Subject: 400 spraying and spreading drones a year

Hello,

We are a farm contractor with depots across the country. We fly our own drones and pay for every crash. We want a battery quadcopter that spreads granules one day and sprays the next, 400 a year.

It must carry 30 kg of granules of about 1 kg/L and fly 12 minutes fully loaded, drawing no more than 10 kW in loaded hover. Our permit is written for 42.6 kg with the battery and no payload. Fully open, it should empty its load in 90 seconds, evenly to both sides. The sprayer must deliver 7 L/min and stay aboard while we spread. The hopper must come out without tools, to make room for our liquid tank.

It has to take our packs: 66.6 V, 30 Ah, 14.6 kg, 244 x 120 mm in plan and 304 mm high. Under the lid, each narrow side has an upright groove 19 mm wide and 4.5 mm deep. The power plug is on a wide side. Crews swap packs by hand.

One person must be able to fold it without tools into 1.3 x 1.2 m and 1 m of height in the van. We land on stubble, so keep 60 mm clear underneath. It must survive coming down fully loaded with all its weight on one side. Fertiliser dust, spray and a daily rinse are normal.

Most of our repairs are broken arms and blades. A driver should be able to change either at the field edge with hand tools.

We are aiming at €15,000 each with one pack. I understand you have machining, sheet metal and assembly in house, and regular suppliers for forging, plastics of all kinds, castings, composites, extrusions, 3D printing, tube work, stamping, springs, electronics and finishing.

Regards,
Head of fleet

**Design reasoning**

**What 30 kg asks of the rotors**

The pieces add up to an estimated 48.5 kg with the pack, over the permit's 42.6 kg, so I size for the heavier figure. Loaded mass is 78.5 kg. Hover needs 78.5 x 9.81 / 4 = 193 N per rotor.

The 10 kW limit sets the rotor size. At 1,220 mm diameter the ideal power is 1.58 kW per rotor. At 72% rotor efficiency that is 2.2 kW, or 8.8 kW for four. Rotors of 1,000 mm would need 10.7 kW at the shafts, so they are out. Rotor axes 1,436 mm apart leave 216 mm between neighbouring discs.

| Load case | Value |
|---|---|
| Hover, loaded | 193 N per rotor |
| Peak thrust | 430 N per rotor at 3,000 rpm, 2.2 times the loaded weight |
| Arm bending at the hinge's split | 430 N x 0.621 m = 267 N m |
| All weight on one skid | 770 N, 385 N per leg |

**Where the heavy things go**

| Choice | Taken | Rejected |
|---|---|---|
| Payload | In the middle; its centre is about 21 mm off the rotors' centre | Behind, where the pack is: emptying would shift the balance between front and rear by 21 N per rotor |
| Pack | Behind the hopper, lifted straight up | On top: it would cover the filling mouth |
| Arms | Folding on hinges tilted 20° | Upright hinges: pins on one side are 490 mm apart and a folded arm's tube reaches 650 mm, so the tubes would collide |
| Frame | Bolted extrusions and sheet | One composite shell: one crash scraps it all |
| Blades | Moulded nylon | Hand-laid carbon: lighter, but eight per aircraft work against the price |

The pack sits 207 mm behind centre and adds up to 10 N to each rear rotor. Electronics, pump and radars go in the nose to offset part of it.

**Arms that fold past each other**

The front arms fold back and up, the rear ones forward and down, each through 136°. The arm is a 50 x 46 mm carbon tube. At the knuckle's mouth it carries 430 x 0.549 = 236 N m, which is 68 MPa.

On an 8 mm pin alone, with the play a hinge needs, the arm would rock under that bending. Open, the hinge therefore closes as two half shells, and a hand-turned sleeve on an M60 x 2 thread draws them into a 5° cone. The pin only guides the fold.

Hand tight alone, a sleeve that worked loose in flight would let its arm fold. Each therefore has 24 saw teeth round its mouth, and a leaf spring on the hinge's fixed half drops behind one of them. The sleeve can back off by about one tooth, 15° or 0.08 mm of its thread. To open it, a thumb lifts the spring by 1.5 mm and holds it up for the first three turns.

In the frame, a root tube and a fluted corner block pass the moment to a plate above and a floor below, 73 mm apart. That is 430 x 0.78 / 0.073 = 4.6 kN in each sheet. At each corner two 6 mm spring pins pass it from the block to the sheet, which they bear on at 128 MPa. Two more pass it on to the beams, and the screws only clamp.

**Motors and blades**

| Per rotor | Needed | Given |
|---|---|---|
| Steady torque, rear, loaded | 10.9 N m at 203 N | 11 N m |
| Peak torque | 23 N m | 23 N m |
| Controller current, steady | 10.9 / 0.159 = 69 A | 80 A |
| Controller current, peak | 23 / 0.159 = 145 A | 200 A |

Direct drive avoids a gearbox in fertiliser dust. I buy the stator and magnet ring and make the base, shaft and cap, so worn bearings can be changed. The lower 6002 bearing takes the thrust. The upper 6003 floats on a wave spring.

Each blade is two glass-filled nylon shells bonded round a hollow, since a solid blade 13 mm thick would mould slowly and sink. At peak speed it pulls an estimated 6.3 kN. On the 14 x 15 mm bush that is 30 MPa. The pin is held at both ends, by an 8 mm bar and a 3 mm strap.

**Hopper and spreader**

The hopper holds about 35 L. Four pegs drop through the side beams and two spring cotters lock them. The spreader hangs on the hopper's neck by one hook and one knob. Four 26 mm outlets round the disc's axis feed both sides alike; a single offset outlet would throw to one side. A servo turns the gate above them, and a slow agitator keeps granules moving.

**Legs**

The legs are 25 x 2 mm tube. With no help from skid or crossbars, a leg sees 385 x 0.253 = 97 N m at its socket, or 127 MPa, about half the yield of 6061-T6.

**How the pieces are made at 400 a year**

| Pieces | Material | Process and what it asks |
|---|---|---|
| Beams, blocks, rails, motor mounts | 6061-T6, 6063-T6 | Extruded and sawn; constant section, thicker at threads |
| Floors, brackets, corner plates | 5052-H32; plates 6061-T6 | Laser cut; pin holes drilled afterwards in a jig |
| Hinge stub, knuckle, sleeve, leg sockets | A356 | Investment cast; only fits, holes and threads machined |
| Motor base and cap; shaft, hinge and blade pins | 6061-T6; 420 stainless | Turned; shaft journals and hinge pin ground |
| Blades, arm holders, tees, spreader housing and disc | PA6-GF30 | Injection moulded; thin walls, draft |
| Canopy, rear cover, tray, lid | ASA | Injection moulded; 2.5 mm walls, 1.2° draft |
| Hopper | HDPE | Rotationally moulded with its necks shut, then routed open |
| Agitator, gate | 304 stainless | Laser cut; the agitator's leg is then bent |
| Landing hoops | 6061-T6 | Bent soft, then aged |

**Power, leads and hoses**

Hover draws about 150 A. The pack drops onto a socket rated 300 A steady and 550 A for a minute. Two 20 x 5 mm copper bars feed a rear distribution board, and twin trunks run along the sides to a front one. Each power lead ends in single bullet plugs that pass the bushes, so a ready-made arm can be wired on site. A clamp in the root tube holds the leads, and a coil in the arm gives slack for the fold.

The bought pump gives 8 L/min. Its hose runs along the right beam, divides, and follows the rear arms to two centrifugal nozzles.

**Building and servicing it**

1. Screw and pin the frame, then fit landing gear, boards and battery socket.
2. Pin each arm's tube to its stub, slide on the sleeve and screw its catch to the stub, then add the motor, already built up on its mount.
3. Fit the rear cover, hopper, spreader, canopy and lid, then the blades.

A blade comes off with its bolts and strap. An arm comes off once its bay is open, its leads are unplugged and drawn out through the root tube, and its sleeve and hinge pin are released. A rear arm's signal lead runs on to the front bay, so that must be opened too, and its hose pulled off.

**Check against the brief**

| Target | Verdict |
|---|---|
| 30 kg at 1 kg/L | Met: about 35 L |
| 12 min loaded, 10 kW | Time missed, power to be tested: 8.8 kW at the shafts needs 88% efficiency and the whole 2.0 kWh pack, with no reserve. At 42.6 kg empty it would be 8.8 x (72.6 / 78.5)^1.5 = 7.8 kW, which at the same 88% leaves 11% of a new pack. The flight controller is still to be set to land the aircraft at 10% charge, as built after 0.9 x 12 = 10.8 min, so even at 42.6 kg a pack worn by more than about 1% misses the 12 min. Hover power must fall further, by larger rotors or less mass; how long a worn pack lasts is to be tested |
| 42.6 kg | Missed: about 48.5 kg estimated; nylon blades, cast hinges and heavy copper all add to it. 5.9 kg, and whatever the stronger motors and legs add, must come out. Carbon blades after all save only part of the present ones' estimated 2 kg, and leaner hinges and copper cannot give the rest, so frame and hopper must be lightened too, at a higher price; a weight budget has to show whether that is enough |
| Empty in 90 s, evenly | To be tested: estimated 0.44 kg/s, 68 s |
| 7 L/min, sprayer stays aboard | Flow to be tested, pump rated 8 L/min; staying aboard met |
| Hopper out without tools | Met, but the 268 mm spreader guard cannot pass the 240 mm frame opening, so the spreader comes off first. Whether their liquid tank fits the opening, about 310 x 240 mm between the power leads along its sides, isn't shown; its sizes have to be asked for |
| Their pack, swapped by hand | Guides and swap met: 18 mm rails reach 3.5 mm into the 19 x 4.5 mm grooves, with a thumb latch and straight lift. Plug not shown: its height and contacts are assumed, and the socket can't be released without their drawing of it |
| Folded 1.3 x 1.2 x 1 m, no tools | Met: about 1.1 x 0.9 x 0.8 m |
| 60 mm clear | Met standing empty: about 70 mm. To be tested loaded: crushed foam and pads leave 64 mm, and the legs flex by up to about 4 mm more. That is 60 mm with nothing in hand, so the legs must be made longer |
| Weight on one skid | To be tested: the legs see 127 MPa under the static weight; impact, cast sockets and tees are unproven. Even a sudden touchdown from no height doubles that to 254 MPa, against a yield of 276, so a harder one bends the legs unless skid and crossbars help. Their share has to be worked out first, and the tube thickened to suit |
| Dust, spray, rinse | To be tested; the motor bearings have only their own lips as seals |
| Field repair | To be tested for time; hand tools suffice |
| €15,000 | Not costed; sawn extrusions, flat sheet and bought electronics serve it, carbon blades and stronger motors work against it. Suppliers' prices must settle it before release |

Other trade-offs: the sleeves are only hand tight, and one thin spring each keeps them from working loose; whether it still drops home in fertiliser dust is to be tested. Folding has a fixed order: blades in, front arms, then rear arms with their nozzles swung out. The rear motors have almost no steady torque in hand at full load. One that burns out brings the aircraft down, so all four must give way to a type with more steady torque, its rating to be set by a heat run at full load; it will weigh more. Neither these motors nor the lighter blades, hinges, copper, frame and hopper, the longer, stronger legs and the lower hover power called for in the table are in the model that follows, and all of them hold up its release. The blades' margin against flutter, estimated at 3,800 rpm against 3,000, needs a spin test.

design.py (build123d, millimetres) builds the pieces and their assembly, and ends with product, the parts list, where each made piece names the folder of its shop programs. Part 1 of 5:

FILE: design.py
"""Agricultural quadcopter of the 40 L class, with folding arms, a hopper for 30 kg of granules with its spreader, and two centrifugal nozzles."""
from functools import cache
from math import asin, atan2, cos, degrees, hypot, radians, sin, sqrt, tan
from typing import NamedTuple

from build123d import *


# ---------------------------------------------------------------- sizes
# Frame. Places in plan are those of the corner at +x, +y; the others mirror it.
AXIS_Z = 495
BEAM_H, BEAM_W = 70, 25
BEAM_WALL, TAPPED_WALL = 2, 5  # the extrusions are thickened where screws go in
BEAM_IN, BEAM_END = 176, 153
BEAM_OUT, BEAM_X = BEAM_IN + BEAM_W, BEAM_IN + BEAM_W / 2
DECK_Z, TOP_Z = AXIS_Z - BEAM_H / 2, AXIS_Z + BEAM_H / 2
CROSS_Y = 132.5
FLOOR_T, PLATE_T, SHEET_T = 3, 3, 2
UNDER_Z = DECK_Z - FLOOR_T
FACE_S = 323  # the corner block's outer face, along the arm
FACE_SUM = FACE_S * sqrt(2)
BLOCK_IN, BLOCK_TIP, BLOCK_WALL, BLOCK_RIB = 174, 272, 3, 6
BLOCK_NOSE = ((FACE_SUM + BEAM_OUT - BEAM_END) / 2, (FACE_SUM - BEAM_OUT + BEAM_END) / 2)
BLOCK_PLAN = [(BLOCK_IN, BEAM_END), (BEAM_OUT, BEAM_END), BLOCK_NOSE, (FACE_SUM - BLOCK_TIP, BLOCK_TIP), (BLOCK_IN, BLOCK_TIP)]
RIB_S, ROOT_S, ROOT_BOLT_S = 283, 285, 303
ROOT_BOLT = (ROOT_BOLT_S / sqrt(2),) * 2
PORTS = [(199, 158.5), (245.5, 204.5), (180.5, 266)]
BEAM_SCREWS = [(BEAM_X, 140), (BEAM_X, 108)]
CROSS_SCREWS = [(148, CROSS_Y), (128, CROSS_Y)]
CORNER_SCREWS = [PORTS[0], BEAM_SCREWS[0], *CROSS_SCREWS, PORTS[1], PORTS[2], BEAM_SCREWS[1]]  # the first three also hold a leg socket
PIN_PORTS, BEAM_PIN, CROSS_PIN, FRAME_PIN = [(180.5, 159.5), (222, 183)], (BEAM_X, 124), (138, CROSS_Y), (6, 10)  # spring pins square the frame and bear the arms' moments in shear
CORNER_PINS = [*PIN_PORTS, BEAM_PIN, CROSS_PIN]
FLUTES, FLUTE_PITCH, FLUTE = 22, 3, 0.6  # on the corner block's slanted face
PLATE_END, PLATE_IN = 100, 120
LEAD_Y, TRUNK_X, TRUNK_Z, SIGNAL_Z = 188, 162, 478, 504  # cable ways
FRONT_FLOOR_Y, REAR_FLOOR_Y, REAR_FLOOR_X = 300, 420, 178
WELL_PLAY = 0.6  # the rear floor steadies the pack below its rails
TRUNK_HOLE, SIGNAL_HOLE, LEAD_HOLE = 23, 12, 25
ANTENNA, ANTENNA_LEAN, ANTENNA_HEADING = (197, -185), 26, 23
LEAD_OUT = (48, -268)  # grommets in the nose floor
FLOOR_WINDOW = (29, (-282, -168))  # in the front floor; the tray closes it

# Arms and hinges. Hinge pieces have Z along the arm from the block's face and X toward the pin.
ARM_D, ARM_WALL, ROOT_WALL, SEAT_PLAY = 50, 2, 4, 0.1
ROTOR_XY = 718
ROTOR_S = ROTOR_XY * sqrt(2)
HINGE_TILT, FOLD = 20, 136
PIN_X, PIN_Z, PIN_D = 41, 62, 8
FORK_IN, FORK_OUT, EAR_R, FORK_BACK, EAR_POCKET = 22, 34, 9, (37, 51), 6
COLLAR_D, COLLAR_L, COLLAR_SCREW_Z, COLLAR_PAD_R = 66, 22, 11, 34
BARREL_D, ROOT_IN, CABLE_BORE = 60, 38, 44
SPLIT_Z, SPLIT_GAP, TUBE_Z, NOSE_Z, KNUCKLE_Z = PIN_Z + EAR_R, 0.3, 75, 124, 143
MOUTH_ROUND = 3  # where the leads bend over the bores' edges
RIVET_D, RIVET_SINK, RIVET_Z = 4, 8, 116  # two rivets under the sleeve clock the tube and back up its bond
LEAD_ACROSS, POWER_LEAD_Z, THIN_LEAD_Z, CLAMP_S = 7, -3, 7, 347  # the leads in the root tube
COIL_R, COIL_PITCH, COIL_S, COIL_TURNS = 14, 84, 470, 4  # their slack in the arm's tube
LOCK_PITCH, LOCK_RELIEF, LOCK_FROM, LOCK_TO = 2, 3.15, 128, 140.5  # M60 x 2 on the knuckle
TAKE_UP = 3.5  # what the sleeve has left to travel once its cone bears
RIB_Z, RIB_W, SEAT_R, SEAT_ANGLE = (90, 95, 100, 105), 2.5, 32.8, 5  # the ribs lie on a cone, which the sleeve draws shut
SLEEVE_D, SLEEVE_FROM, SLEEVE_TO, WING_R, LOCK_TURNS = 71, 86, 150, 43, 22
TEETH, TOOTH_AT, TOOTH_R, TOOTH_L = 24, 175.5, 38.5, 8  # saw teeth round the sleeve's mouth
PAWL_SEAT, PAWL_Z, PAWL_W, PAWL_T, PAWL_TAB = 37, (40, 64), (10, 5), 0.8, 48  # the leaf spring that catches them, on the stub's side away from the pin
HOLDER_Y, HOLDER_T, HOLDER_FOOT, HOLDER_HOLES = 129, 18, (3, 66, 46), (25, 16)
HOLDER_PLAN = [(0.5, -32), (6, -32), (104, 76), (146, 81), (146, 100), (136, 159), (96, 156), (6, 32), (0.5, 32)]
JAW_R, JAW_FLARE, JAW_WAY = 26.2, 17, 14.5
CATCH_AT, CATCH_D, CATCH_L = [(12, 27.5), (11, -27.5)], 10, 12  # a rubber cord in each jaw, which the tube squeezes by 2.5 as it snaps past
CLIP_S = (545, 735)
HOSE_BOW, HOSE_RISE = [(140, 292, 446), (220, 265, 435), (298, 248, 412)], (475, 22, -54)  # a nozzle's hose bows under the hinge, on the frame and then on the arm: 490 to its clip, of which the fold draws 455

# Rotor pod: X outward along the arm from the motor's axis, Z up from the tube's axis.
MOUNT_X, TUBE_END, MOUNT_D, MOUNT_TOP, MOUNT_W, MOUNT_LOW = (-50, 39), 24, 58, 36, 82, -44
LUG_Y, SLIT, SIDE_Y = 7, 2, 30
CLAMP_AT, CLAMP_Z, SIDE_SCREW_X, LAMP_SCREW_X = (-32, 28), -34, (-30, -6), 32
BASE_SCREW, NOZZLE_SCREWS = (17, 35), [(x, y) for x in (-10, 14) for y in (-12.5, 12.5)]
BASE_D, BASE_T, BASE_TOP, STATOR_BORE, BASE_VENT_R, BASE_VENT_D = 88, 6, 79, 42, 33, 14
BEARING_BORE, BEARING_D, BEARING_W, BEARING_Z = 15, 32, 9, 41  # 6002-2RS C3: the fixed bearing, which takes the thrust
UPPER_BORE, UPPER_D, UPPER_W, UPPER_Z, WAVE_H = 17, 35, 10, 67, 2  # 6003-2RS C3: it floats in its seat on a wave spring
JOURNAL_D, HOUSING_D = BEARING_BORE + 0.01, BEARING_D - 0.01  # k5 and M7
UPPER_JOURNAL_D, UPPER_HOUSING_D = UPPER_BORE + 0.01, UPPER_D + 0.01  # k5 and H6
STATOR_D, STATOR_Z, STATOR_H, SLOTS, MAGNETS = 111, 47, 22, 36, 42
BELL_D, BELL_BORE, BELL_Z = 120, 116, (42, 78)
CAP_RIM, CAP_TOP, CAP_UNDER, VENTS, VENT_W, VENT_TOP = 86, 92, 86, 18, 14, 82.5
FLANGE_D, FLANGE_T, HUB_SCREW, SHAFT_BORE = 38, 6, 10, (8, 42)
HUB_T, HUB_W, STRAP_T, PIVOT_R, ROOT_R, ROOT_T, WASHER_T = 8, 32, 3, 38, 21, 15, 1
PIVOT_D, PIVOT_HEAD, SPIGOT_D, PIVOT_THREAD, LOCK_WASHER_T = 14, 17, 10, 14, 2.5  # the blade's pin
CUSHION_T, CUSHION_FREE = 2.5, 3  # a rubber washer presses the PTFE ones on the root
STRAP_Z = CAP_TOP + HUB_T + 2 * WASHER_T + ROOT_T + CUSHION_T
BLADE_Z = CAP_TOP + HUB_T + WASHER_T + ROOT_T / 2
# from the pivot: span, leading edge, trailing edge, height of the leading edge, pitch angle, thickness
BLADE_ROWS = [(8, 16, -17, 0, 0, 13), (28, 18, -19, 2, 7, 13), (50, 23, -28, 7, 17, 12), (72, 28, -41, 13, 23, 11.5), (110, 32, -49, 16, 22, 11), (170, 34, -50, 15, 18, 10),
              (250, 33, -46, 13, 14, 8.6), (330, 31, -39, 12, 11, 7.2), (410, 28, -32, 12, 9, 5.8), (480, 25, -26, 12, 8, 4.6), (530, 19, -22, 12, 7, 3.5), (556, 12, -20, 11, 7, 2.8),
              (572, 0, -17, 10, 7, 2.4)]
BUSH_D, BLADE_GATE = 16, 20  # the flat where the gate is cut off, from the pivot
BLADE_NOSE, BLADE_EDGE, BLADE_FOLD = 2.2, 1.2, (-107, 126)
BLADE_SKIN, HOLLOW_CHORD, HOLLOW_SPAN, BOND = 2.5, (0.08, 0.55), (22, 263), 0.1  # two shells, bonded along the camber line round a hollow
EYE_CORE, EYE_SKIN, EYE_RIB, EYE_RIBS = (11.5, 17.5), 3.5, 3, 6
BLADE_SEAM = [(28, -11), (72, -26), (110, -31), (170, -30), (330, -19), (485, -7)]  # behind it and beyond it the upper shell has the blade's whole thickness
ROTOR_HEADING = (-50, 49, -38, 50)
ESC_X, ESC_W, ESC_SCREW_X, ESC_SCREW_Y, ESC_GLAND_X = (-185, -75), 52, (-165, -111), 32, -140
NOZZLE_X, NOZZLE_Z, STALK_PIVOT, STALK_SWING = 58, -254, (2, 0, -72), 30

# Landing gear
LEG_D, LEG_WALL, LEG_TOP, SKID_X, SKID_Z, SKID_Y, BEND_R = 25, 2, (158, 169), 300, 20, 412, 55
LEG_HEAD = Vector(*LEG_TOP, UNDER_Z)
LEG_KNEE = Vector(SKID_X, SKID_Y, SKID_Z)
LEG_WAY = (LEG_KNEE - LEG_HEAD).normalized()
LEG_START, LEG_BOLT, SOCKET_L, SOCKET_D, SOCKET_T = 14, 36, 52, 32, 4
SOCKET_NUT = (134, 190)
FOAM_D, FOAM_TOP, FOAM_Y, PAD_Y, PAD_D, PAD_W = 40, 127, 290, 247, 37, 22
BAR_D, BAR_WALL, BAR_Z, BAR_GAP = 20, 1.5, 263, 20
TEE_AT = LEG_HEAD + LEG_WAY * ((BAR_Z - UNDER_Z) / LEG_WAY.Z)
TEE_WALL, TEE_GAP, TEE_EAR, TEE_BOLT, TEE_L, TEE_H = 4, 0.4, 21, 36, 48, 14

# Covers
WALL, DRAFT = 2.5, 1.2
COVE, SHUT_OFF = WALL / 2, 3  # the radius of a moulding's inside corners, and the lean of a notch's edges, where the mould's halves shut on each other
SEAL_T, SEAL_FREE = 2, 3  # foam, fitted and free
GATE_FLAT = 0.1  # where a round moulding's gate is cut off
CANOPY_X, CANOPY_BACK, CANOPY_SIDE, NOSE_X, NOSE_Y = 173, -179, -300, 118, -392
BAY_BACK, RIM_Z, NOSE_RIM_Z, NOSE_UNDER_Z = -146, 475, 491, 483
HUMP_Z, HUMP_KNEE, HUMP_SLOPES = 636, -310, (0.04, 0.66)
ROOF = [(54, 0), (61, -34), (120, -48), (190, -77)]  # half of the section across, from the hump's top
CANOPY_EDGE = 5
WINDOW_W, WINDOW_TOP, WINDOW_R = 86, 557, 16  # at its top; its sides lean as a notch's do
SILL_SCREW_X, SILL_Y, TONGUE_X, TONGUE_LAP = 92, -179.5, 160, 3.5  # the canopy hooks under a sill at its back, and the toggle on its nose holds it shut
REAR_X, REAR_Y, REAR_TOP, REAR_RIM = 165, (274, 408), 587, 10
REAR_SCREWS = [(x, y) for x in (-171, 171) for y in (304, 388)]
REAR_SLOT, REAR_FOOT = 1.2, 6  # the screws' holes are slots, so much longer across the cover, which takes up the scatter of its moulded width

# Hopper: height, half width, front, back, cut of the corners
HOPPER_ROWS = [(250, 137, -112, 78, 36), (526, 137, -112, 78, 36), (588, 219, -170, 122, 52), (692, 219, -170, 122, 52), (722, 190, -144, 99, 44)]
HOPPER_WALL, NECK_D, NECK_Y, NECK_Z = 3, 126, -43, (158, 188)  # wall
MOUTH, MOUTH_R, MOUTH_Y, MOUTH_Z, CATCH_Z, CATCH_OUT = (262, 170), 32, -24, 754, 733, 5
LID_LOW, LID_TOP, LID_GAP, LID_BEAD, LATCH_W = 738, 760, 1.5, 2.5, 34
REST_X, REST_Z, REST_Y, REST_L = 205, (537, 561), -40, 130
PEG_D, PEG_L, PEG_PITCH, REST_WALL = 8, 82, 96, 6  # the pegs pass right through the beams, and a clip under each front one locks the hopper
PEG_HOLES = {1: 9.5, -1: 14.5}  # the left beam locates the hopper; the right one takes up 1% of its moulded width
NECK_PLAY, INSERT_OUT = 1.5, 4.4

# Spreader, about its own axis
GUARD_D, GUARD_Z, GUARD_T = 268, 95, 3
CONE = [(93.5, 98), (93, 109), (85, 127), (78, 131), (77, 141), (74, 150), (67.5, 153), (67, 176)]  # outside: radius, height
CONE_SCREW_R, CONE_SCREW_Z = 86.5, 107.5
PAN_D, PAN_SCREW_R, PAN_POST = 194, 118, (9, 5)
OUTLETS, OUTLET_R, OUTLET_D, FUNNEL_R = 4, 39, 26, (53, 60.5)  # a funnel feeds four outlets round the axis, 0.44 kg/s in all
GATE_X, GATE_T, GATE_D, GATE_SWING, CRANK_R = -107, 1.5, 112, 45, 45  # the servo's crank turns the gate on the pan
SERVO_Z, SERVO_CASE_Y, SERVO_HOLES, PLINTH_Y, GEAR_SCREW = 114, (-10, 30), (10, 49), (-31, 42), 14  # standard servo, 40 x 20
GEAR_D, GEAR_TOP, STIRRER_RATIO = 42, 211, 25
TANG_D, TANG_FLATS = 10, 7  # the stirrer's shaft drives the agitator by two flats
AGITATOR_Z, AGITATOR_R, AGITATOR_LOW, AGITATOR_W, AGITATOR_TAIL = 214, 41, 117, 16, 50
AGITATOR_T, AGITATOR_BEND = 4, 5
DISC_D, DISC_Z, VANES, VANE_H, DISC_RINGS, DISC_STEP = 216, 76, 6, 8.5, (88, 68, 45), 0.3
HOOD_X, HOOD_W, HOOD_Z, HOOD_EAR = -130, 92, (180, 158), (-100, 53)
SINK_W, SINK_H, SINK_Z, SINK_SCREW = 88, 68, 141, (36, 27)
KNOB_Z = 167
PLUG_AT, PLUG_L = (-146, 10, 105), 44  # the coupling in the lead, where the spreader unplugs

# Battery, boards and what hangs under the nose
PACK_X, PACK_Y, PACK_Z, PACK_LID_Z = 122, (147, 267), (300, 604), 568
RAIL_Y, RAIL_Z, RAIL_SCREW_Y, RAIL_SCREW_Z, RAIL_FOOT = 207, 511, 38, 26, 5
RAIL_W, RAIL_TONGUE, RAIL_NOSE, RAIL_TAPER = 18, 4, 10, (5, 15)
GROOVE_FLARE = (10, 6, 45)  # the pack's grooves open at the bottom: to each side, inward, and over what height
DOCK_W, DOCK_Y, DOCK_TOP, DOCK_SCREW_X = 80, (272, 300), 556, 25
DOCK_BACK, DOCK_STEP, PLUG_TOP = 292, 500, 590
CONTACT_X, CONTACT_Y, CONTACT_H = range(-25, 26, 10), (275, 289), 22
PACK_LATCH_W, PACK_LATCH_T, PACK_LATCH_LOW, PACK_LATCH_Z = 30, 3, 503, (510, 522)
PACK_LATCH_BARB, PACK_LATCH_ROOT, PACK_LATCH_SWING = 3.5, 530, 4
PACK_LATCH_PLAY = 2  # over the plug: the socket sinks with its floor as the pack goes home
BOARD, BOARD_T, BOARD_HOLE, BOARD_POST, BOARD_Y = (170, 70), 2.4, (48, 29), 8, (-205, 345)
POLE_X, POLE_Y, POLE_D, POLE_PIN, PLUG_REACH = 65, 6.5, {1: 9, -1: 8}, 4.5, 27  # 7 mm bullet contacts
SOCKET_AT, TERMINAL_X, AUX_X, AUX_Y = (72, 15), 20, 34, 22
FUSE_Y, FUSE_CLIPS = 19, (34.21, 7.62)  # clips for a 6.3 x 32 cartridge
TERMINAL_W, TERMINAL_H, TERMINAL_PINS, TERMINAL_PITCH, TERMINAL_PIN = 24, 16, 9, 2.54, 1.5
BUS_W, BUS_T, BUS_Y, BUS_Z = 20, 5, 314, DECK_Z + BOARD_POST + BOARD_T + TERMINAL_H
SHELF, SHELF_Y, SHELF_POSTS, SHELF_POST = (230, 130), -240, [(x, y) for x in (-104, 104) for y in (-254, -284)], 50  # avionics deck
HANGER_W, HANGER_Y, HANGER_H, HANGER_DROP = 270, (-312, -232), 14, 25
HANGER_POSTS = [(x, y) for x in (-87, 87) for y in (-292, -250)]
HANGER_SPARES = [(x, HANGER_Y[0], 9) for x in (-84, 84)]  # screws in its front edge, for accessories
HANGER_Z = UNDER_Z - HANGER_DROP - SHEET_T
PUMP_AT, PUMP_SCREWS = (-91, -236, 388), [(x, y) for x in (-127, -55) for y in (-296, -256)]
METER_X, FEED_X, SUCTION_L = -3, -216, 57
RADAR_LEAN, RADAR_PLATE, RADAR_Y, SADDLE_X, SADDLE_W, SADDLE_SCREW, SADDLE_FOOT = 17, (107, 77), -314, 36, 22, 17, 3
REDUCER_Y, TEE_Y, REDUCER_EYE, FITTING_EYE = 14, 310, (-17, -8), (-17, 0)

X, Y, Z = Vector(1, 0, 0), Vector(0, 1, 0), Vector(0, 0, 1)
BOTH = (1, -1)
BASE = (Align.CENTER, Align.CENTER, Align.MIN)
PITCH = {3: 0.5, 4: 0.7, 5: 0.8, 6: 1, 8: 1.25, 12: 1, 16: 1.5}
CLINCH = {3: (4.2, 6.3, 1.5), 4: (5.4, 7.9, 2), 6: (8.7, 11, 4)}  # self-clinching nuts: hole, body, height
CLEAR = {3: 3.4, 4: 4.5, 5: 5.5, 6: 6.6, 8: 8.2}


# ---------------------------------------------------------------- features
class Bore(NamedTuple):
    """A drilled hole; tap is its thread's size, sink the diameter of its countersink."""
    at: Vector
    along: Vector
    d: float
    depth: float
    tap: float = 0
    tap_depth: float = 0
    sink: float = 0


def tapped(at, along, size, length):
    return Bore(Vector(at), Vector(along), round(size - PITCH[size], 2), length + 3 * PITCH[size], size, length)


def clear(at, along, size, depth):
    return Bore(Vector(at), Vector(along), CLEAR[size], depth)


def clinched(at, along, size, sheet=SHEET_T):
    """The hole of a self-clinching nut in sheet."""
    return Bore(Vector(at), Vector(along), CLINCH[size][0], sheet + 3)


def pinned(at, along, depth):
    """The hole of one of the frame's spring pins."""
    return Bore(Vector(at), Vector(along), FRAME_PIN[0], depth)


def rod(at, along, d, length):
    return Solid.make_cylinder(d / 2, length, Plane(origin=Vector(at), z_dir=Vector(along)))


def slab(x, y, z):
    """A block between two values on each axis."""
    x, y, z = sorted(x), sorted(y), sorted(z)
    return Solid.make_box(x[1] - x[0], y[1] - y[0], z[1] - z[0], Plane(origin=(x[0], y[0], z[0])))


def cut(*tools):
    add(list(tools), mode=Mode.SUBTRACT)


def drill(holes):
    cut(*[rod(h.at - h.along * 0.3, h.along, h.d, h.depth + 0.3) for h in holes])
    if any(h.tap for h in holes):
        cut(*[rod(h.at - h.along * 0.3, h.along, h.tap, h.tap_depth + 0.3) for h in holes if h.tap])
    if any(h.sink for h in holes):
        cut(*[Solid.make_cone(h.sink / 2 + 0.3, 0, h.sink / 2 + 0.3, Plane(origin=h.at - h.along * 0.3, z_dir=h.along)) for h in holes if h.sink])


def drilled(blank, holes):
    with BuildPart() as piece:
        add(blank)
        drill(holes)
    return piece.part


def outline(points, radius=0, plane=Plane.XY):
    """A polygon on a plane; radius rounds all corners, or each by its own value."""
    area = sum(a[0] * b[1] - a[1] * b[0] for a, b in zip(points, [*points[1:], points[0]]))
    face = Face(Wire.make_polygon([Vector(*p) for p in (points if area > 0 else points[::-1])]))
    for point, r in zip(points, radius if isinstance(radius, (list, tuple)) else [radius] * len(points)):
        if r:
            face = face.fillet_2d(r, [min(face.vertices(), key=lambda v: (Vector(v) - Vector(*point)).length)])
    return plane * face


def mirrored(half):
    """An outline from its half at +x."""
    return [*half, *[(-x, y) for x, y in reversed(half)]]


def turned(profile, radius=0):
    """A body about Z from its points (radius, height)."""
    return Solid.revolve(outline(profile, radius, Plane.XZ), 360, Axis.Z)


def ring_groove(z, width, d):
    return rod(Z * z, Z, d + 10, width) - rod(Z * z, Z, d, width)


def prism(face, way):
    return Solid.extrude(face, Vector(way))


def polar(r, angle, z=0):
    return Vector(r * cos(radians(angle)), r * sin(radians(angle)), z)


def spot(at, up=Z):
    return Location(Plane(origin=Vector(at), z_dir=Vector(up)))


def point(place, x=0, y=0, z=0):
    return (place * Pos(x, y, z)).position


def way(place, direction):
    return point(place, *Vector(direction)) - place.position


def around(points):
    """The points of one corner, at all four."""
    return [(sx * x, sy * y) for sx, sy in CORNERS for x, y in points]


# ---------------------------------------------------------------- frames of the arms: front right, front left, rear left, rear right of the aircraft
CORNERS = [(-1, -1), (1, -1), (1, 1), (-1, 1)]
ARMS = [Pos(0, 0, AXIS_Z) * Rot(0, 0, degrees(atan2(sy, sx))) for sx, sy in CORNERS]
HINGES = [arm * Location(Plane((FACE_S, 0, 0), (0, -sx * sy * cos(radians(HINGE_TILT)), -sy * sin(radians(HINGE_TILT))), X)) for arm, (sx, sy) in zip(ARMS, CORNERS)]
PODS = [arm * Pos(ROTOR_S, 0, 0) for arm in ARMS]
ROTORS = [Pos(sx * ROTOR_XY, sy * ROTOR_XY, AXIS_Z) * Rot(0, 0, heading) for (sx, sy), heading in zip(CORNERS, ROTOR_HEADING)]
PIVOTS = [rotor * Rot(0, 0, half) * Pos(PIVOT_R, 0, BLADE_Z) for rotor in ROTORS for half in (0, 180)]
SPREADER = Pos(0, NECK_Y, 0)


def to_jaw():
    """Where the folded front arm crosses its holder, from the middle of the side beam's face."""
    folded = HINGES[1] * Pos(PIN_X, 0, PIN_Z) * Rot(0, FOLD, 0) * Pos(-PIN_X, 0, 0)
    at = folded.position + way(folded, Z) * ((HOLDER_Y - folded.position.Y) / way(folded, Z).Y)
    return Vector(at.X - BEAM_OUT, at.Z - AXIS_Z)


# ---------------------------------------------------------------- centre frame
def beam_section(side=1):
    """X across the beam and Y up; on that side its wall has two pads for the holders' screws."""
    x, z, pad = BEAM_W / 2 - BEAM_WALL, BEAM_H / 2 - TAPPED_WALL, BEAM_W / 2 - TAPPED_WALL
    upper = [(side * x, HOLDER_HOLES[0] - 7), (side * pad, HOLDER_HOLES[0] - 4), (side * pad, z), (-side * x, z)]
    return outline(mirrored([(BEAM_W / 2, -BEAM_H / 2), (BEAM_W / 2, BEAM_H / 2)]), 0.5) - outline([*upper, *[(u, -v) for u, v in upper[::-1]]], 1)


def box_beam(length, side=1):
    with BuildPart() as beam:
        extrude(Plane.XZ * beam_section(side), length / 2, both=True)
    return beam.part


def side_beam_holes(side):
    top, through = BEAM_H / 2, TAPPED_WALL + 2
    return [*[tapped((0, s * y, t * top), -t * Z, 4, through) for _, y in BEAM_SCREWS for s in BOTH for t in BOTH],
            *[tapped((BEAM_W / 2, s * HOLDER_Y + u * HOLDER_HOLES[1], t * HOLDER_HOLES[0]), -X, 4, through) for s in BOTH for t in BOTH for u in BOTH],
            *[pinned((0, s * BEAM_PIN[1], t * top), -t * Z, through + 2) for s in BOTH for t in BOTH],
            tapped((0, REDUCER_Y - REDUCER_EYE[1], -top), Z, 3, through),
            *[Bore(Vector(0, REST_Y + s * PEG_PITCH / 2, t * top), -t * Z, PEG_HOLES[side], through + 5) for s in BOTH for t in BOTH]]


def side_beam(side):
    with BuildPart() as beam:
        add(box_beam(2 * BEAM_END, side))
        drill(handed(side_beam_holes(side), side))
    return beam.part


def handed(holes, side):
    flip = lambda v: Vector(side * v.X, v.Y, v.Z)
    return [h._replace(at=flip(h.at), along=flip(h.along)) for h in holes]


def make_left_beam():
    return side_beam(1)


def make_right_beam():
    return side_beam(-1)


def cross_beam_holes():
    top = BEAM_H / 2
    return [*[tapped((0, s * x, t * top), -t * Z, 4, TAPPED_WALL + 2) for x, _ in (*CROSS_SCREWS, (SILL_SCREW_X, CROSS_Y)) for s in BOTH for t in BOTH],
            *[pinned((0, s * CROSS_PIN[0], t * top), -t * Z, TAPPED_WALL + 4) for s in BOTH for t in BOTH],
            *[Bore(Vector(BEAM_W / 2, s * TRUNK_X, z - AXIS_Z), -X, d, BEAM_W + 8) for s in BOTH for z, d in ((TRUNK_Z, TRUNK_HOLE), (SIGNAL_Z, SIGNAL_HOLE))]]


def make_cross_beam():
    with BuildPart() as beam:
        add(box_beam(2 * BEAM_IN))
        drill(cross_beam_holes())
    return beam.part


TO_ARM = Rot(0, 0, -45)  # the corner block is built with X along its arm


@cache
def block_section():
    with BuildSketch() as section:
        add(TO_ARM * outline(BLOCK_PLAN))
        with BuildSketch(mode=Mode.PRIVATE) as cells:
            add(TO_ARM * outline(BLOCK_PLAN))
            offset(amount=-BLOCK_WALL, kind=Kind.INTERSECTION)
            with Locations((RIB_S + BLOCK_RIB / 2, 0), (FACE_S - BLOCK_RIB / 2, 0)):
                Rectangle(BLOCK_RIB, 200, mode=Mode.SUBTRACT)
            with Locations(*[point(TO_ARM, *p) for p in PORTS]):
                Circle(5, mode=Mode.SUBTRACT)
            with Locations(*[point(TO_ARM, *p) for p in PIN_PORTS]):
                Circle(6, mode=Mode.SUBTRACT)
            with Locations(*[TO_ARM * Pos(BLOCK_IN, RAIL_Y + s * RAIL_SCREW_Y) for s in BOTH]):
                Rectangle(2 * TAPPED_WALL, 8, mode=Mode.SUBTRACT)
        add(cells.faces().filter_by(lambda f: f.area > 50), mode=Mode.SUBTRACT)
        with Locations(point(TO_ARM, *(Vector(BLOCK_PLAN[1]) + Vector(BLOCK_NOSE)) / 2)), GridLocations(FLUTE_PITCH, 0, FLUTES, 1):
            RegularPolygon(FLUTE, 4, mode=Mode.SUBTRACT)
    return section.sketch.face()


def corner_block_holes():
    inward = way(TO_ARM, X)
    return [*[tapped(point(TO_ARM, x, y, s * BEAM_H / 2), -s * Z, 4, 11) for x, y in PORTS for s in BOTH],
            *[pinned(point(TO_ARM, x, y, s * BEAM_H / 2), -s * Z, FRAME_PIN[1]) for x, y in PIN_PORTS for s in BOTH],
            *[tapped(point(TO_ARM, BLOCK_IN, RAIL_Y + s * RAIL_SCREW_Y, t * RAIL_SCREW_Z), inward, 4, TAPPED_WALL + 2) for s in BOTH for t in BOTH],
            Bore(point(TO_ARM, BLOCK_IN, LEAD_Y), inward, LEAD_HOLE, BLOCK_WALL + 8)]


def make_corner_block():
    with BuildPart() as block:
        extrude(block_section(), BEAM_H / 2, both=True)
        cut(rod((ROOT_S, 0, 0), X, ARM_D + SEAT_PLAY, FACE_S - ROOT_S), rod((RIB_S - 1, 0, 0), X, CABLE_BORE, BLOCK_RIB))
        drill(corner_block_holes())
    return block.part


CROSS_IN, CROSS_OUT = CROSS_Y - BEAM_W / 2, CROSS_Y + BEAM_W / 2
PLATE_EDGE = [(BEAM_IN, CROSS_IN), (BEAM_IN, PLATE_END), (BEAM_OUT, PLATE_END), *BLOCK_PLAN[1:]]


def plate_holes():
    return [pinned((x, y, 0), Z, PLATE_T + 3) for x, y in CORNER_PINS]


def make_corner_plate():
    with BuildPart() as plate:
        extrude(outline([(PLATE_IN, CROSS_IN), *PLATE_EDGE, (BLOCK_IN, CROSS_OUT), (PLATE_IN, CROSS_OUT)], 2), PLATE_T)
        drill([*[clear((x, y, 0), Z, 4, PLATE_T) for x, y in CORNER_SCREWS], clear((*ROOT_BOLT, 0), Z, 5, PLATE_T)])
        drill(plate_holes())
    return plate.part


def floor_cutouts(end):
    return [*[clear((s * x, end * y, 0), Z, 4, FLOOR_T) for x, y in (*CORNER_SCREWS, SOCKET_NUT, (SILL_SCREW_X, CROSS_Y)) for s in BOTH],
            *[clear((s * ROOT_BOLT[0], end * ROOT_BOLT[1], 0), Z, 5, FLOOR_T) for s in BOTH]]


def floor_pins(end):
    return [pinned((s * x, end * y, 0), Z, FLOOR_T + 3) for x, y in CORNER_PINS for s in BOTH]


def board_posts(y):
    return [(s * BOARD_HOLE[0], y + t * BOARD_HOLE[1]) for s in BOTH for t in BOTH]


def front_floor_holes():
    return [*[tapped((x, y, 0), Z, 3, FLOOR_T + 2) for x, y in board_posts(BOARD_Y[0]) + SHELF_POSTS + HANGER_POSTS], *[clinched((s * ANTENNA[0], ANTENNA[1], 0), Z, 6, FLOOR_T) for s in BOTH],
            *floor_pins(-1)]


def make_front_floor():
    with BuildPart() as floor:
        edge = mirrored([*PLATE_EDGE[:-1], (BLOCK_IN - 6, BLOCK_TIP), (BLOCK_IN - 16, FRONT_FLOOR_Y)])
        extrude(outline([(x, -y) for x, y in edge], 2), FLOOR_T)
        cut(*[rod((s * LEAD_OUT[0], LEAD_OUT[1], 0), Z, 22, FLOOR_T) for s in BOTH])
        extrude(outline(mirrored([(FLOOR_WINDOW[0], y) for y in FLOOR_WINDOW[1]]), 12), FLOOR_T, mode=Mode.SUBTRACT)
        drill(floor_cutouts(-1))
        drill(front_floor_holes())
    return floor.part


def rear_floor_holes():
    return [*[tapped((x, y, 0), Z, 3, FLOOR_T + 2) for x, y in (*board_posts(BOARD_Y[1]), *REAR_SCREWS, (0, TEE_Y))], *floor_pins(1)]


def make_rear_floor():
    with BuildPart() as floor:
        extrude(outline(mirrored([*PLATE_EDGE[:-1], (REAR_FLOOR_X, BLOCK_TIP + 7), (REAR_FLOOR_X, REAR_FLOOR_Y)]), 2), FLOOR_T)
        extrude(outline(mirrored([(PACK_X + WELL_PLAY, PACK_Y[0] - WELL_PLAY), (PACK_X + WELL_PLAY, PACK_Y[1] + WELL_PLAY)]), 2), FLOOR_T, mode=Mode.SUBTRACT)
        drill([*floor_cutouts(1), *[clear((s * DOCK_SCREW_X, sum(DOCK_Y) / 2, 0), Z, 4, FLOOR_T) for s in BOTH]])
        drill(rear_floor_holes())
    return floor.part


ROOT_L = FACE_S + ROOT_IN - ROOT_S


def root_tube_holes():
    ways = [polar(1, quarter + s * HINGE_TILT) for quarter in range(0, 360, 90) for s in BOTH]
    return [*[tapped(w * ARM_D / 2 + Z * (FACE_S + COLLAR_SCREW_Z - ROOT_S), -w, 4, ROOT_WALL + 2) for w in ways],
            *[Bore(Vector(0, s * ARM_D / 2, ROOT_BOLT_S - ROOT_S), -s * Y, 5.1, ROOT_WALL + 4) for s in BOTH]]


def make_root_tube():
    with BuildPart() as tube:
        Cylinder(ARM_D / 2, ROOT_L, align=BASE)
        Cylinder(ARM_D / 2 - ROOT_WALL, ROOT_L, align=BASE, mode=Mode.SUBTRACT)
        drill(root_tube_holes())
    return tube.part


JAW = Pos(to_jaw()) * Rot(0, 0, JAW_WAY) * Pos(JAW_R - 25.1, 0)


def jaw_cutter():
    """The holder's mouth for one half of its thickness: it flares, since the folded arm crosses it at a slant."""
    levels = []
    for z in (0, HOLDER_T):
        r = JAW_R + z * tan(radians(JAW_FLARE))
        with BuildSketch() as mouth:
            with BuildLine():
                ThreePointArc((0, r), (-r, 0), (0, -r))
                Polyline((0, -r), (40, -r), (40, r), (0, r))
            make_face()
        levels.append(JAW * Pos(0, 0, z) * mouth.face().outer_wire())
    return Solid.make_loft(levels, ruled=True)


def holder_holes():
    return [clear((0, s * HOLDER_HOLES[0], t * HOLDER_HOLES[1]), X, 4, HOLDER_FOOT[0] + 1) for s in BOTH for t in BOTH]


def coved_pocket(cell, depth, radius):
    """The room between ribs, down from z = 0, with draft and with all its corners rounded."""
    plan = cell.outer_wire().offset_2d(-radius - 0.2, Kind.INTERSECTION).offset_2d(radius + 0.2)
    with BuildPart() as pocket:
        extrude(Face(plan), depth, dir=-Z, taper=1)
        fillet(pocket.faces().sort_by(Axis.Z)[0].edges(), radius)
    return pocket.part


def make_arm_holder():
    foot_t, foot_h, foot_w = HOLDER_FOOT
    rim, web, rib = 2.5, 2.5, 1.8
    shape = outline(HOLDER_PLAN, [0, 0, 12, 3, 0, 3, 14, 0, 0])
    with BuildSketch() as pockets:
        add(outline(HOLDER_PLAN))
        offset(amount=-rim, kind=Kind.INTERSECTION)
        with Locations(JAW * Pos(20, 0)):
            SlotCenterToCenter(40, 2 * JAW_R + 9, mode=Mode.SUBTRACT)
        with Locations(*[JAW * Pos(*at) for at in CATCH_AT]):
            Circle(CATCH_D / 2 + 2, mode=Mode.SUBTRACT)
        Rectangle(2 * foot_t + 0.6, 120, mode=Mode.SUBTRACT)
        with Locations((50, 56)):
            Rectangle(160, rib, rotation=51, mode=Mode.SUBTRACT)
        with Locations(*[JAW * Rot(0, 0, a) * Pos(JAW_R + 15, 0) for a in (110, 240)]):
            Rectangle(30, rib, mode=Mode.SUBTRACT)
        with Locations(*[(x, 80) for x in (40, 60, 80)]):
            Rectangle(rib, 200, mode=Mode.SUBTRACT)
    cells = [f for f in pockets.faces() if f.area > 60]
    with BuildPart() as holder:
        extrude(shape, HOLDER_T / 2, taper=1)
        extrude(outline([(-1, -foot_h / 2), (foot_t + 0.2, -foot_h / 2), (foot_t + 0.2, foot_h / 2), (-1, foot_h / 2)]), foot_w / 2, taper=0.6)
        cut(*[Pos(0, 0, HOLDER_T / 2) * coved_pocket(cell, (HOLDER_T - web) / 2, rib / 2) for cell in cells])
        cut(jaw_cutter(), *[rod(point(JAW, *at), Z, CATCH_D, HOLDER_T) for at in CATCH_AT])
        mirror(about=Plane.XY)
        cut(slab((-5, 0), (-50, 50), (-50, 50)))
        drill(holder_holes())
    return holder.part


RAIL_REACH, RAIL_L = BLOCK_IN - PACK_X - 0.5 + RAIL_TONGUE, PACK_LID_Z - RAIL_Z


@cache
def rail_section():
    """X from the corner block's wall toward the battery; the tongue runs in the pack's groove."""
    foot, side, wall = RAIL_SCREW_Y + 7, RAIL_W / 2, 3
    half = [(foot, 0), (foot, RAIL_FOOT), (side, RAIL_FOOT), (side, RAIL_REACH)]
    return outline([(y, x) for x, y in mirrored(half)], [0.5, 0.5, 3, 0.5, 0.5, 3, 0.5, 0.5]) - outline([(y, x) for x, y in mirrored([(side - wall, RAIL_FOOT), (side - wall, RAIL_REACH - RAIL_NOSE - wall)])], 1)


def rail_holes():
    return [clear((RAIL_FOOT, s * RAIL_SCREW_Y, AXIS_Z + RAIL_SCREW_Z - RAIL_Z), -X, 4, RAIL_FOOT + 3) for s in BOTH]


def make_battery_rail():
    with BuildPart() as rail:
        extrude(rail_section(), RAIL_L)
        for s in BOTH:  # the tongue's top is tapered to find the groove
            taper = [(s * RAIL_W / 2, RAIL_L - RAIL_TAPER[1]), (s * RAIL_W / 2, RAIL_L), (s * (RAIL_W / 2 - RAIL_TAPER[0]), RAIL_L)]
            cut(prism(outline(taper, plane=Plane.YZ.offset(RAIL_REACH)), -X * RAIL_NOSE))
        drill(rail_holes())
    return rail.part


# ---------------------------------------------------------------- arm hinge
COLLAR_WAYS = (X, Y, -X, -Y)


def seat(z):
    return SEAT_R - (z - SLEEVE_FROM) * tan(radians(SEAT_ANGLE))


RIBS = [p for z in RIB_Z for p in ((BARREL_D / 2, z - 1), (seat(z), z), (seat(z + RIB_W), z + RIB_W), (BARREL_D / 2, z + RIB_W + 1))]


def bore_mouth(z, side):
    """The rounding of the cable bore where it opens at z toward that side."""
    inner, outer, deep = CABLE_BORE / 2, ARM_D / 2 + 0.1, z - side * (MOUTH_ROUND + 0.3)
    return turned([(0, deep), (inner, deep), (inner, z), (outer, z), (outer, z + side * 0.2), (0, z + side * 0.2)], [0, 0, MOUTH_ROUND, 0, 0, 0])


def ear_pockets(side):
    plans = [[(13, 42.5), (40, 47.5), (31, 53.5), (13, 53.5)], [(13, 56.5), (32, 56.5), (32, 67.5), (13, 67.5)]]
    return [prism(Pos(0, side * (FORK_OUT - EAR_POCKET)) * outline(plan, 1.5, Plane.XZ), side * Y * EAR_POCKET) for plan in plans]


def stub_body(stock=0):
    """The fixed half of the hinge; stock is left in the root bore for the lathe."""
    r, bore = BARREL_D / 2, (ARM_D + SEAT_PLAY) / 2
    with BuildPart() as stub:
        add(turned([(0, 0), (COLLAR_D / 2, 0), (COLLAR_D / 2, COLLAR_L), (r, COLLAR_L + 3), *RIBS, (r, NOSE_Z - 1), (r - 1, NOSE_Z), (0, NOSE_Z)]))
        add([rod(Z * COLLAR_SCREW_Z, w, 9, COLLAR_PAD_R) for w in COLLAR_WAYS])
        add(slab((-PAWL_SEAT, -26), (-6, 6), PAWL_Z))  # seat of the sleeve's catch
        ear = outline([(0, FORK_BACK[0]), (PIN_X + EAR_R + 0.5, FORK_BACK[1] - 5), (PIN_X + EAR_R + 0.5, SPLIT_Z), (0, SPLIT_Z)], [0, 7, 7, 0], Plane.XZ)
        cut(slab((0, 40), (-40, 40), (SPLIT_Z, NOSE_Z)))
        add([prism(Pos(0, s * FORK_IN) * ear, Y * s * (FORK_OUT - FORK_IN)) for s in BOTH])
        add([prism(outline([(-10, s * FORK_IN), (0, s * FORK_IN), (0, s * FORK_OUT), (-10, s * (r - 2))], plane=Plane.XY.offset(FORK_BACK[0])), Z * (SPLIT_Z - FORK_BACK[0])) for s in BOTH])
        add(prism(Pos(0, FORK_IN) * ear, -Y * 2 * FORK_IN) & slab((0, PIN_X + 5), (-FORK_IN, FORK_IN), FORK_BACK))
        cut(*[pocket for s in BOTH for pocket in ear_pockets(s)])
        cut(turned([(0, 0), (bore + 0.8 - stock, 0), (bore - stock, 0.8), (bore - stock, ROOT_IN - stock), (CABLE_BORE / 2, ROOT_IN - stock), (CABLE_BORE / 2, NOSE_Z), (0, NOSE_Z)]),
            rod(Z * SPLIT_Z, Z, ARM_D + 0.3, NOSE_Z))
        cut(bore_mouth(SPLIT_Z, 1))
    return stub.part


def stub_holes():
    return [clear(w * COLLAR_PAD_R + Z * COLLAR_SCREW_Z, -w, 4, 12) for w in COLLAR_WAYS]


PIN_BORE = Bore(Vector(PIN_X, FORK_OUT, PIN_Z), -Y, PIN_D, 2 * FORK_OUT + 4)


def catch_screw_holes():
    return [tapped((-PAWL_SEAT, 0, z), X, 3, 6) for z in (PAWL_Z[0] + 6, PAWL_Z[1] - 6)]


def make_hinge_stub():
    return drilled(stub_body(), [*stub_holes(), *catch_screw_holes(), PIN_BORE])


def tube_seat(past=0):
    r = ARM_D / 2 + 0.15
    return turned([(0, TUBE_Z), (r, TUBE_Z), (r, KNUCKLE_Z - 0.7), (r + 0.7, KNUCKLE_Z), (r + 0.7, KNUCKLE_Z + 1 + past), (0, KNUCKLE_Z + 1 + past)])


def rivet_holes():
    return [Bore(polar(BARREL_D / 2, s * HINGE_TILT, RIVET_Z), -polar(1, s * HINGE_TILT), RIVET_D + 0.1, 9, sink=RIVET_SINK) for s in BOTH]

def knuckle_body():
    """The moving half of the hinge; the arm's tube is bonded and riveted into it."""
    r, half, start = BARREL_D / 2, FORK_IN - 0.2, SPLIT_Z + SPLIT_GAP
    with BuildPart() as knuckle:
        add(turned([(0, start), (r, start), *RIBS, (r, KNUCKLE_Z - 1), (r - 1, KNUCKLE_Z), (0, KNUCKLE_Z)]))
        cut(slab((-40, SPLIT_GAP), (-40, 40), (0, NOSE_Z + SPLIT_GAP)))
        add(rod((PIN_X, half, PIN_Z), -Y, 2 * EAR_R - 1, 2 * half))
        web = outline([(15, start), (PIN_X - 10, start), (PIN_X - 6, PIN_Z), (PIN_X + 6, PIN_Z + 5), (PIN_X - 3, SLEEVE_FROM - TAKE_UP), (15, SLEEVE_FROM - TAKE_UP)], plane=Plane.XZ)
        add(prism(Pos(0, half) * web, -Y * 2 * half))
        cut(tube_seat(), rod(Z * SPLIT_Z, Z, CABLE_BORE, KNUCKLE_Z))
        cut(bore_mouth(start, -1))
    return knuckle.part


def make_hinge_knuckle():
    with BuildPart() as knuckle:
        add(knuckle_body())
        cut(ring_groove(LOCK_FROM - LOCK_RELIEF, LOCK_RELIEF, BARREL_D - 3))
        drill([PIN_BORE, *rivet_holes()])
    return knuckle.part


PIN_L, PIN_FIT, PIN_THREAD = 2 * FORK_OUT, 0.05, 13


def make_hinge_pin():
    r = (PIN_D - PIN_FIT) / 2
    with BuildPart() as pin:
        add(turned([(0, 0), (r - 0.4, 0), (r, 0.4), (r, PIN_L - 0.4), (r - 0.4, PIN_L), (0, PIN_L)]))
        drill([tapped((0, 0, 0), Z, 5, PIN_THREAD), tapped((0, 0, PIN_L), -Z, 5, PIN_THREAD)])
    return pin.part


LIP_Z, CONE_END = KNUCKLE_Z + TAKE_UP, RIB_Z[-1] + 6
SLEEVE_BORE = [(SEAT_R + 0.6, SLEEVE_FROM), (seat(SLEEVE_FROM + 0.6) + 0.02, SLEEVE_FROM + 0.6), (seat(CONE_END) + 0.02, CONE_END), (BARREL_D / 2 + 0.2, CONE_END + 3), (BARREL_D / 2 + 0.2, LOCK_FROM), (BARREL_D / 2, LOCK_FROM),
               (BARREL_D / 2, LOCK_TO), (BARREL_D / 2 + 0.2, LOCK_TO), (BARREL_D / 2 + 0.2, LIP_Z), (ARM_D / 2 + 0.4, LIP_Z), (ARM_D / 2 + 0.4, SLEEVE_TO)]


def sleeve_teeth():
    """Their steep flanks stop on the catch when the sleeve unscrews; the others lift it."""
    step = 360 / TEETH
    points = [tuple(polar(r, TOOTH_AT + a))[:2] for k in range(TEETH) for r, a in ((SLEEVE_D / 2 - 0.3, k * step), (TOOTH_R, (k + 1) * step - 0.3))]
    return prism(outline(points, plane=Plane.XY.offset(SLEEVE_FROM)), Z * TOOTH_L)


def sleeve_body():
    r = SLEEVE_D / 2
    with BuildPart() as sleeve:
        add(turned([(0, SLEEVE_FROM), (r, SLEEVE_FROM), (r, SLEEVE_TO - 3), (r - 3, SLEEVE_TO), (0, SLEEVE_TO)]))
        add(sleeve_teeth())
        for s in BOTH:  # two wings for the hand, each with two knobs; they pass clear of the catch
            add(slab((s * (r - 2), s * (r + 3.5)), (-4, 4), (SLEEVE_FROM + 10, SLEEVE_TO - 6)))
            add([rod((s * (WING_R - 5), -7, z), Y, 9, 14) for z in (SLEEVE_FROM + 20, SLEEVE_TO - 14)])
    return sleeve.part


def make_lock_sleeve():
    with BuildPart() as sleeve:
        add(sleeve_body())
        cut(turned([(0, SLEEVE_FROM), *SLEEVE_BORE, (0, SLEEVE_TO)]))
    return sleeve.part


def make_arm_tube():
    start = FACE_S + TUBE_Z - ROTOR_S
    with BuildPart() as tube:
        add(rod(X * start, X, ARM_D, TUBE_END - start))
        cut(rod(X * start, X, ARM_D - 2 * ARM_WALL, TUBE_END - start), slab((ESC_GLAND_X - 11, ESC_GLAND_X + 11), (-13, 13), (0, ARM_D)),
            *[rod((x, -ARM_D, 0), Y, 4.2, 2 * ARM_D) for x in SIDE_SCREW_X])
        cut(*[Rot(k * 2 * HINGE_TILT, 0, 0) * rod((FACE_S + RIVET_Z - ROTOR_S, -ARM_D, 0), Y, RIVET_D + 0.1, 2 * ARM_D) for k in (-1, 0, 1)])  # each corner's knuckle meets two of these
    return tube.part


# ---------------------------------------------------------------- rotor pod
@cache
def mount_section():
    with BuildSketch() as section:
        Circle(MOUNT_D / 2)
        Rectangle(2 * SIDE_Y, 12)
        add(outline(mirrored([(17, 20), (21, MOUNT_TOP - 4), (MOUNT_W / 2, MOUNT_TOP - 4), (MOUNT_W / 2, MOUNT_TOP)]), 1))
        add(outline(mirrored([(LUG_Y, -20), (LUG_Y, MOUNT_LOW + 4), (17, MOUNT_LOW + 4), (17, MOUNT_LOW)]), 0.8))
        Circle((ARM_D + SEAT_PLAY) / 2, mode=Mode.SUBTRACT)
        add([outline([(s * 5, 33), (s * 17.5, 33), (s * 15.5, 24.5), (s * 5, 28.5)], 1.2) for s in BOTH], mode=Mode.SUBTRACT)
    return section.sketch.face()


def mount_holes():
    return [*[clear((s * BASE_SCREW[0], t * BASE_SCREW[1], MOUNT_TOP), -Z, 4, 7) for s in BOTH for t in BOTH],
            *[tapped((x, s * SIDE_Y, 0), -s * Y, 4, 7) for x in (*SIDE_SCREW_X, LAMP_SCREW_X) for s in BOTH],
            *[clear((x, LUG_Y, CLAMP_Z), -Y, 4, LUG_Y + 0.9) for x in CLAMP_AT], *[tapped((x, -LUG_Y, CLAMP_Z), Y, 4, LUG_Y + 2) for x in CLAMP_AT],
            *[tapped((x, y, MOUNT_LOW), Z, 3, 5) for x, y in NOZZLE_SCREWS]]


def make_motor_mount():
    with BuildPart() as mount:
        extrude(Plane.YZ.offset(MOUNT_X[0]) * mount_section(), MOUNT_X[1] - MOUNT_X[0])
        cut(slab(MOUNT_X, (-SLIT / 2, SLIT / 2), (MOUNT_LOW, 0)))
        drill(mount_holes())
    return mount.part


@cache
def strap_section():
    with BuildSketch() as section:
        Circle(ARM_D / 2 + 2.5)
        Rectangle(2 * ESC_SCREW_Y + 10, 10)
        Circle(ARM_D / 2, mode=Mode.SUBTRACT)
        Rectangle(100, 50, align=(Align.CENTER, Align.MIN), mode=Mode.SUBTRACT)
    return section.sketch.face()


STRAP_X = (ESC_SCREW_X[0] - 6, ESC_SCREW_X[1] + 6)


def strap_holes():
    return [tapped((x, s * ESC_SCREW_Y, 0), -Z, 4, 7) for x in ESC_SCREW_X for s in BOTH]


def make_controller_strap():
    with BuildPart() as strap:
        extrude(Plane.YZ.offset(STRAP_X[0]) * strap_section(), STRAP_X[1] - STRAP_X[0])
        drill(strap_holes())
    return strap.part


BEARING_TOP = UPPER_Z + UPPER_W
RING_GROOVE = (33.7, 1.3)  # DIN 472, 32 x 1.2
CLIP_GROOVE = (14.3, 1.1)  # DIN 471, 15 x 1
BASE_OUTSIDE = [(BASE_D / 2, MOUNT_TOP), (BASE_D / 2, MOUNT_TOP + BASE_T), (STATOR_BORE / 2 + 3, MOUNT_TOP + BASE_T), (STATOR_BORE / 2 + 3, STATOR_Z),
                (STATOR_BORE / 2 - 0.03, STATOR_Z), (STATOR_BORE / 2 - 0.03, BASE_TOP - 1), (STATOR_BORE / 2 - 1, BASE_TOP)]
BASE_BORE = [(HOUSING_D / 2 + 0.6, MOUNT_TOP), (HOUSING_D / 2, MOUNT_TOP + 0.6), (HOUSING_D / 2, BEARING_Z + BEARING_W), (14, BEARING_Z + BEARING_W)]
UPPER_SEAT = [(UPPER_HOUSING_D / 2 + 0.6, BASE_TOP), (UPPER_HOUSING_D / 2, BASE_TOP - 0.6), (UPPER_HOUSING_D / 2, UPPER_Z - WAVE_H), (14, UPPER_Z - WAVE_H)]


def base_holes():
    return [tapped((s * BASE_SCREW[0], t * BASE_SCREW[1], MOUNT_TOP), Z, 4, BASE_T + 2) for s in BOTH for t in BOTH]


def base_vents():
    return [Bore(polar(BASE_VENT_R, a, MOUNT_TOP), Z, BASE_VENT_D, BASE_T + 4.5) for a in (-30, 0, 30, 90, 150, 180, 210, 270)]


def make_motor_base():
    with BuildPart() as base:
        add(turned([*BASE_OUTSIDE, *UPPER_SEAT, *BASE_BORE[::-1]]))
        cut(rod(Z * BEARING_Z, -Z, *RING_GROOVE))
        drill(base_holes() + base_vents())
    return base.part


SHAFT_LOW, SHAFT_TOP, PILOT_D = MOUNT_TOP + 1.5, CAP_TOP + 4, 11.96
SHAFT_LOWER = [(JOURNAL_D / 2 - 0.6, SHAFT_LOW), (JOURNAL_D / 2, SHAFT_LOW + 0.6), (JOURNAL_D / 2, UPPER_Z - 1.5), (UPPER_JOURNAL_D / 2, UPPER_Z - 0.5), (UPPER_JOURNAL_D / 2, BEARING_TOP),
               (10.5, BEARING_TOP), (10.5, CAP_UNDER - FLANGE_T), (FLANGE_D / 2, CAP_UNDER - FLANGE_T)]  # the flange roofs the upper bearing
SHAFT_UPPER = [(PILOT_D / 2 - 0.6, SHAFT_TOP), (PILOT_D / 2, SHAFT_TOP - 0.6), (PILOT_D / 2, CAP_UNDER), (FLANGE_D / 2, CAP_UNDER)]
HUB_SCREWS = [(s * HUB_SCREW, t * HUB_SCREW) for s in BOTH for t in BOTH]


def shaft_holes():
    return [tapped((x, y, CAP_UNDER), -Z, 4, FLANGE_T + 2) for x, y in HUB_SCREWS]


def make_motor_shaft():
    with BuildPart() as shaft:
        add(turned([(0, SHAFT_LOW), *SHAFT_LOWER, *SHAFT_UPPER[::-1], (0, SHAFT_TOP)]))
        cut(ring_groove(BEARING_Z - CLIP_GROOVE[1], CLIP_GROOVE[1], CLIP_GROOVE[0]), rod(Z * SHAFT_LOW, Z, *SHAFT_BORE))
        drill(shaft_holes())
    return shaft.part


CAP_LOW = BELL_Z[1] - 4
CAP_OUTSIDE = [(30, CAP_TOP), (BELL_D / 2 - 2, CAP_RIM + 1), (BELL_D / 2, CAP_RIM - 1), (BELL_D / 2, BELL_Z[1])]
CAP_SPIGOT = [(BELL_BORE / 2 - 0.5, CAP_LOW), (BELL_BORE / 2 - 0.03, CAP_LOW + 0.5), (BELL_BORE / 2 - 0.03, BELL_Z[1]), (BELL_D / 2, BELL_Z[1])]
CAP_INSIDE = [(55, CAP_LOW), (55, VENT_TOP + 1), (30, CAP_UNDER), (6, CAP_UNDER), (6, CAP_TOP)]


def cap_holes():
    return [clear((x, y, CAP_TOP), -Z, 4, CAP_TOP - CAP_UNDER + 3) for x, y in HUB_SCREWS]


def make_rotor_cap():
    with BuildPart() as cap:
        add(turned([*CAP_OUTSIDE, *CAP_SPIGOT[-2::-1], *CAP_INSIDE]))
        with Locations((0, 0, CAP_LOW)), PolarLocations(BELL_D / 2 - 3, VENTS):
            Box(12, VENT_W, VENT_TOP - CAP_LOW, align=BASE, mode=Mode.SUBTRACT)
        drill(cap_holes())
    return cap.part


def hub_holes():
    return [*[clear((x, y, HUB_T), -Z, 4, HUB_T + 3) for x, y in HUB_SCREWS], Bore(Z * HUB_T, -Z, 12.1, HUB_T + 5)]


def pivot_bores():
    return [Bore(X * s * PIVOT_R, Z, PIVOT_D, HUB_T + 6, sink=PIVOT_HEAD) for s in BOTH]


def make_hub_bar():
    with BuildPart() as bar:
        with BuildSketch():
            RectangleRounded(2 * PIVOT_R + HUB_W, HUB_W, 12)
        extrude(amount=HUB_T)
        drill([*hub_holes(), *pivot_bores()])
    return bar.part


def strap_bores():
    return [Bore(Vector(s * PIVOT_R, 0, STRAP_T), -Z, SPIGOT_D, STRAP_T + 5) for s in BOTH]


def make_hub_strap():
    with BuildPart() as strap:
        with BuildSketch():
            SlotCenterToCenter(2 * PIVOT_R, HUB_W)
            SlotOverall(42, 14, mode=Mode.SUBTRACT)
        extrude(amount=STRAP_T)
        drill(strap_bores())
    return strap.part


PIVOT_SHOULDER = STRAP_Z - CAP_TOP
PIVOT_TOP = PIVOT_SHOULDER + STRAP_T - 0.2
PIVOT_SIDE = [(SPIGOT_D / 2 - 0.4, PIVOT_TOP), (SPIGOT_D / 2 - 0.02, PIVOT_TOP - 0.4), (SPIGOT_D / 2 - 0.02, PIVOT_SHOULDER), (PIVOT_D / 2 - 0.4, PIVOT_SHOULDER), (PIVOT_D / 2 - 0.02, PIVOT_SHOULDER - 0.4),
              (PIVOT_D / 2 - 0.02, HUB_T + 0.5), (PIVOT_D / 2 + 0.02, HUB_T), (PIVOT_D / 2 + 0.02, (PIVOT_HEAD - PIVOT_D) / 2 - 0.02), (PIVOT_HEAD / 2 - 0.4, 0.4), (PIVOT_HEAD / 2 - 0.4, 0.1)]


def make_blade_pin():
    """Pressed up through the hub bar to its head. The blade turns on its plain shank, and the bolt clamps the strap solid on its shoulder."""
    with BuildPart() as pin:
        add(turned([(0, PIVOT_TOP), *PIVOT_SIDE, (0, PIVOT_SIDE[-1][1])]))
        drill([tapped(Z * PIVOT_TOP, -Z, 6, PIVOT_THREAD)])
    return pin.part


def blade_point(row, u, lift=0):
    """At the share u of a section's chord: on its camber line, or with lift +1 or -1 on its upper or lower face."""
    span, lead, trail, high, pitch, thick = row
    chord, edge, swell = lead - trail, BLADE_NOSE + (max(BLADE_EDGE, 4.5 - span / 16) - BLADE_NOSE) * u, 3.08 * sqrt(u) * (1 - u) ** 1.5
    z = high - u * chord * tan(radians(pitch)) + 0.16 * chord * u * (1 - u) * min(pitch / 7, 1)
    return Vector(span, lead - u * chord, z + lift * (edge + (thick - edge) * swell) / 2)


def blade_line(row, lift=0):
    return [blade_point(row, u, lift) for u in (0, 0.06, 0.18, 0.35, 0.55, 0.78, 1)]


def blade_row(span):
    a, b = next((a, b) for a, b in zip(BLADE_ROWS, BLADE_ROWS[1:]) if span <= b[0])
    return [u + (v - u) * (span - a[0]) / (b[0] - a[0]) for u, v in zip(a, b)]


def blade_rows():
    """The rows at steps of 24 or less, so that the loft does not bulge."""
    return [blade_row(span) for span in (8, 28, 50, 72, *range(95, 530, 24), 540, 558, 572)]


def camber_section(line, reach=110, past=0.5):
    """The camber line runs a little past both edges of the blade before it levels out."""
    points = [line[0] + Y * past, *line[1:-1], line[-1] - Y * past]
    first, last = points[0], points[-1]
    corners = [last, Vector(last.X, -reach, last.Z), Vector(last.X, -reach, -80), Vector(last.X, reach, -80), Vector(last.X, reach, first.Z), first]
    return Wire([Edge.make_spline(points, parameters=list(range(len(points)))), *[Edge.make_line(a, b) for a, b in zip(corners, corners[1:])]])


def under_camber(above):
    """All under the blade's camber surface, raised by above; it runs out level at both edges and past both ends."""
    sections = [camber_section(blade_line(row)) for row in blade_rows()]
    return Pos(0, 0, above) * Solid.make_loft(sections).fuse(prism(Face(sections[0]), X * -80), prism(Face(sections[-1]), X * 50))
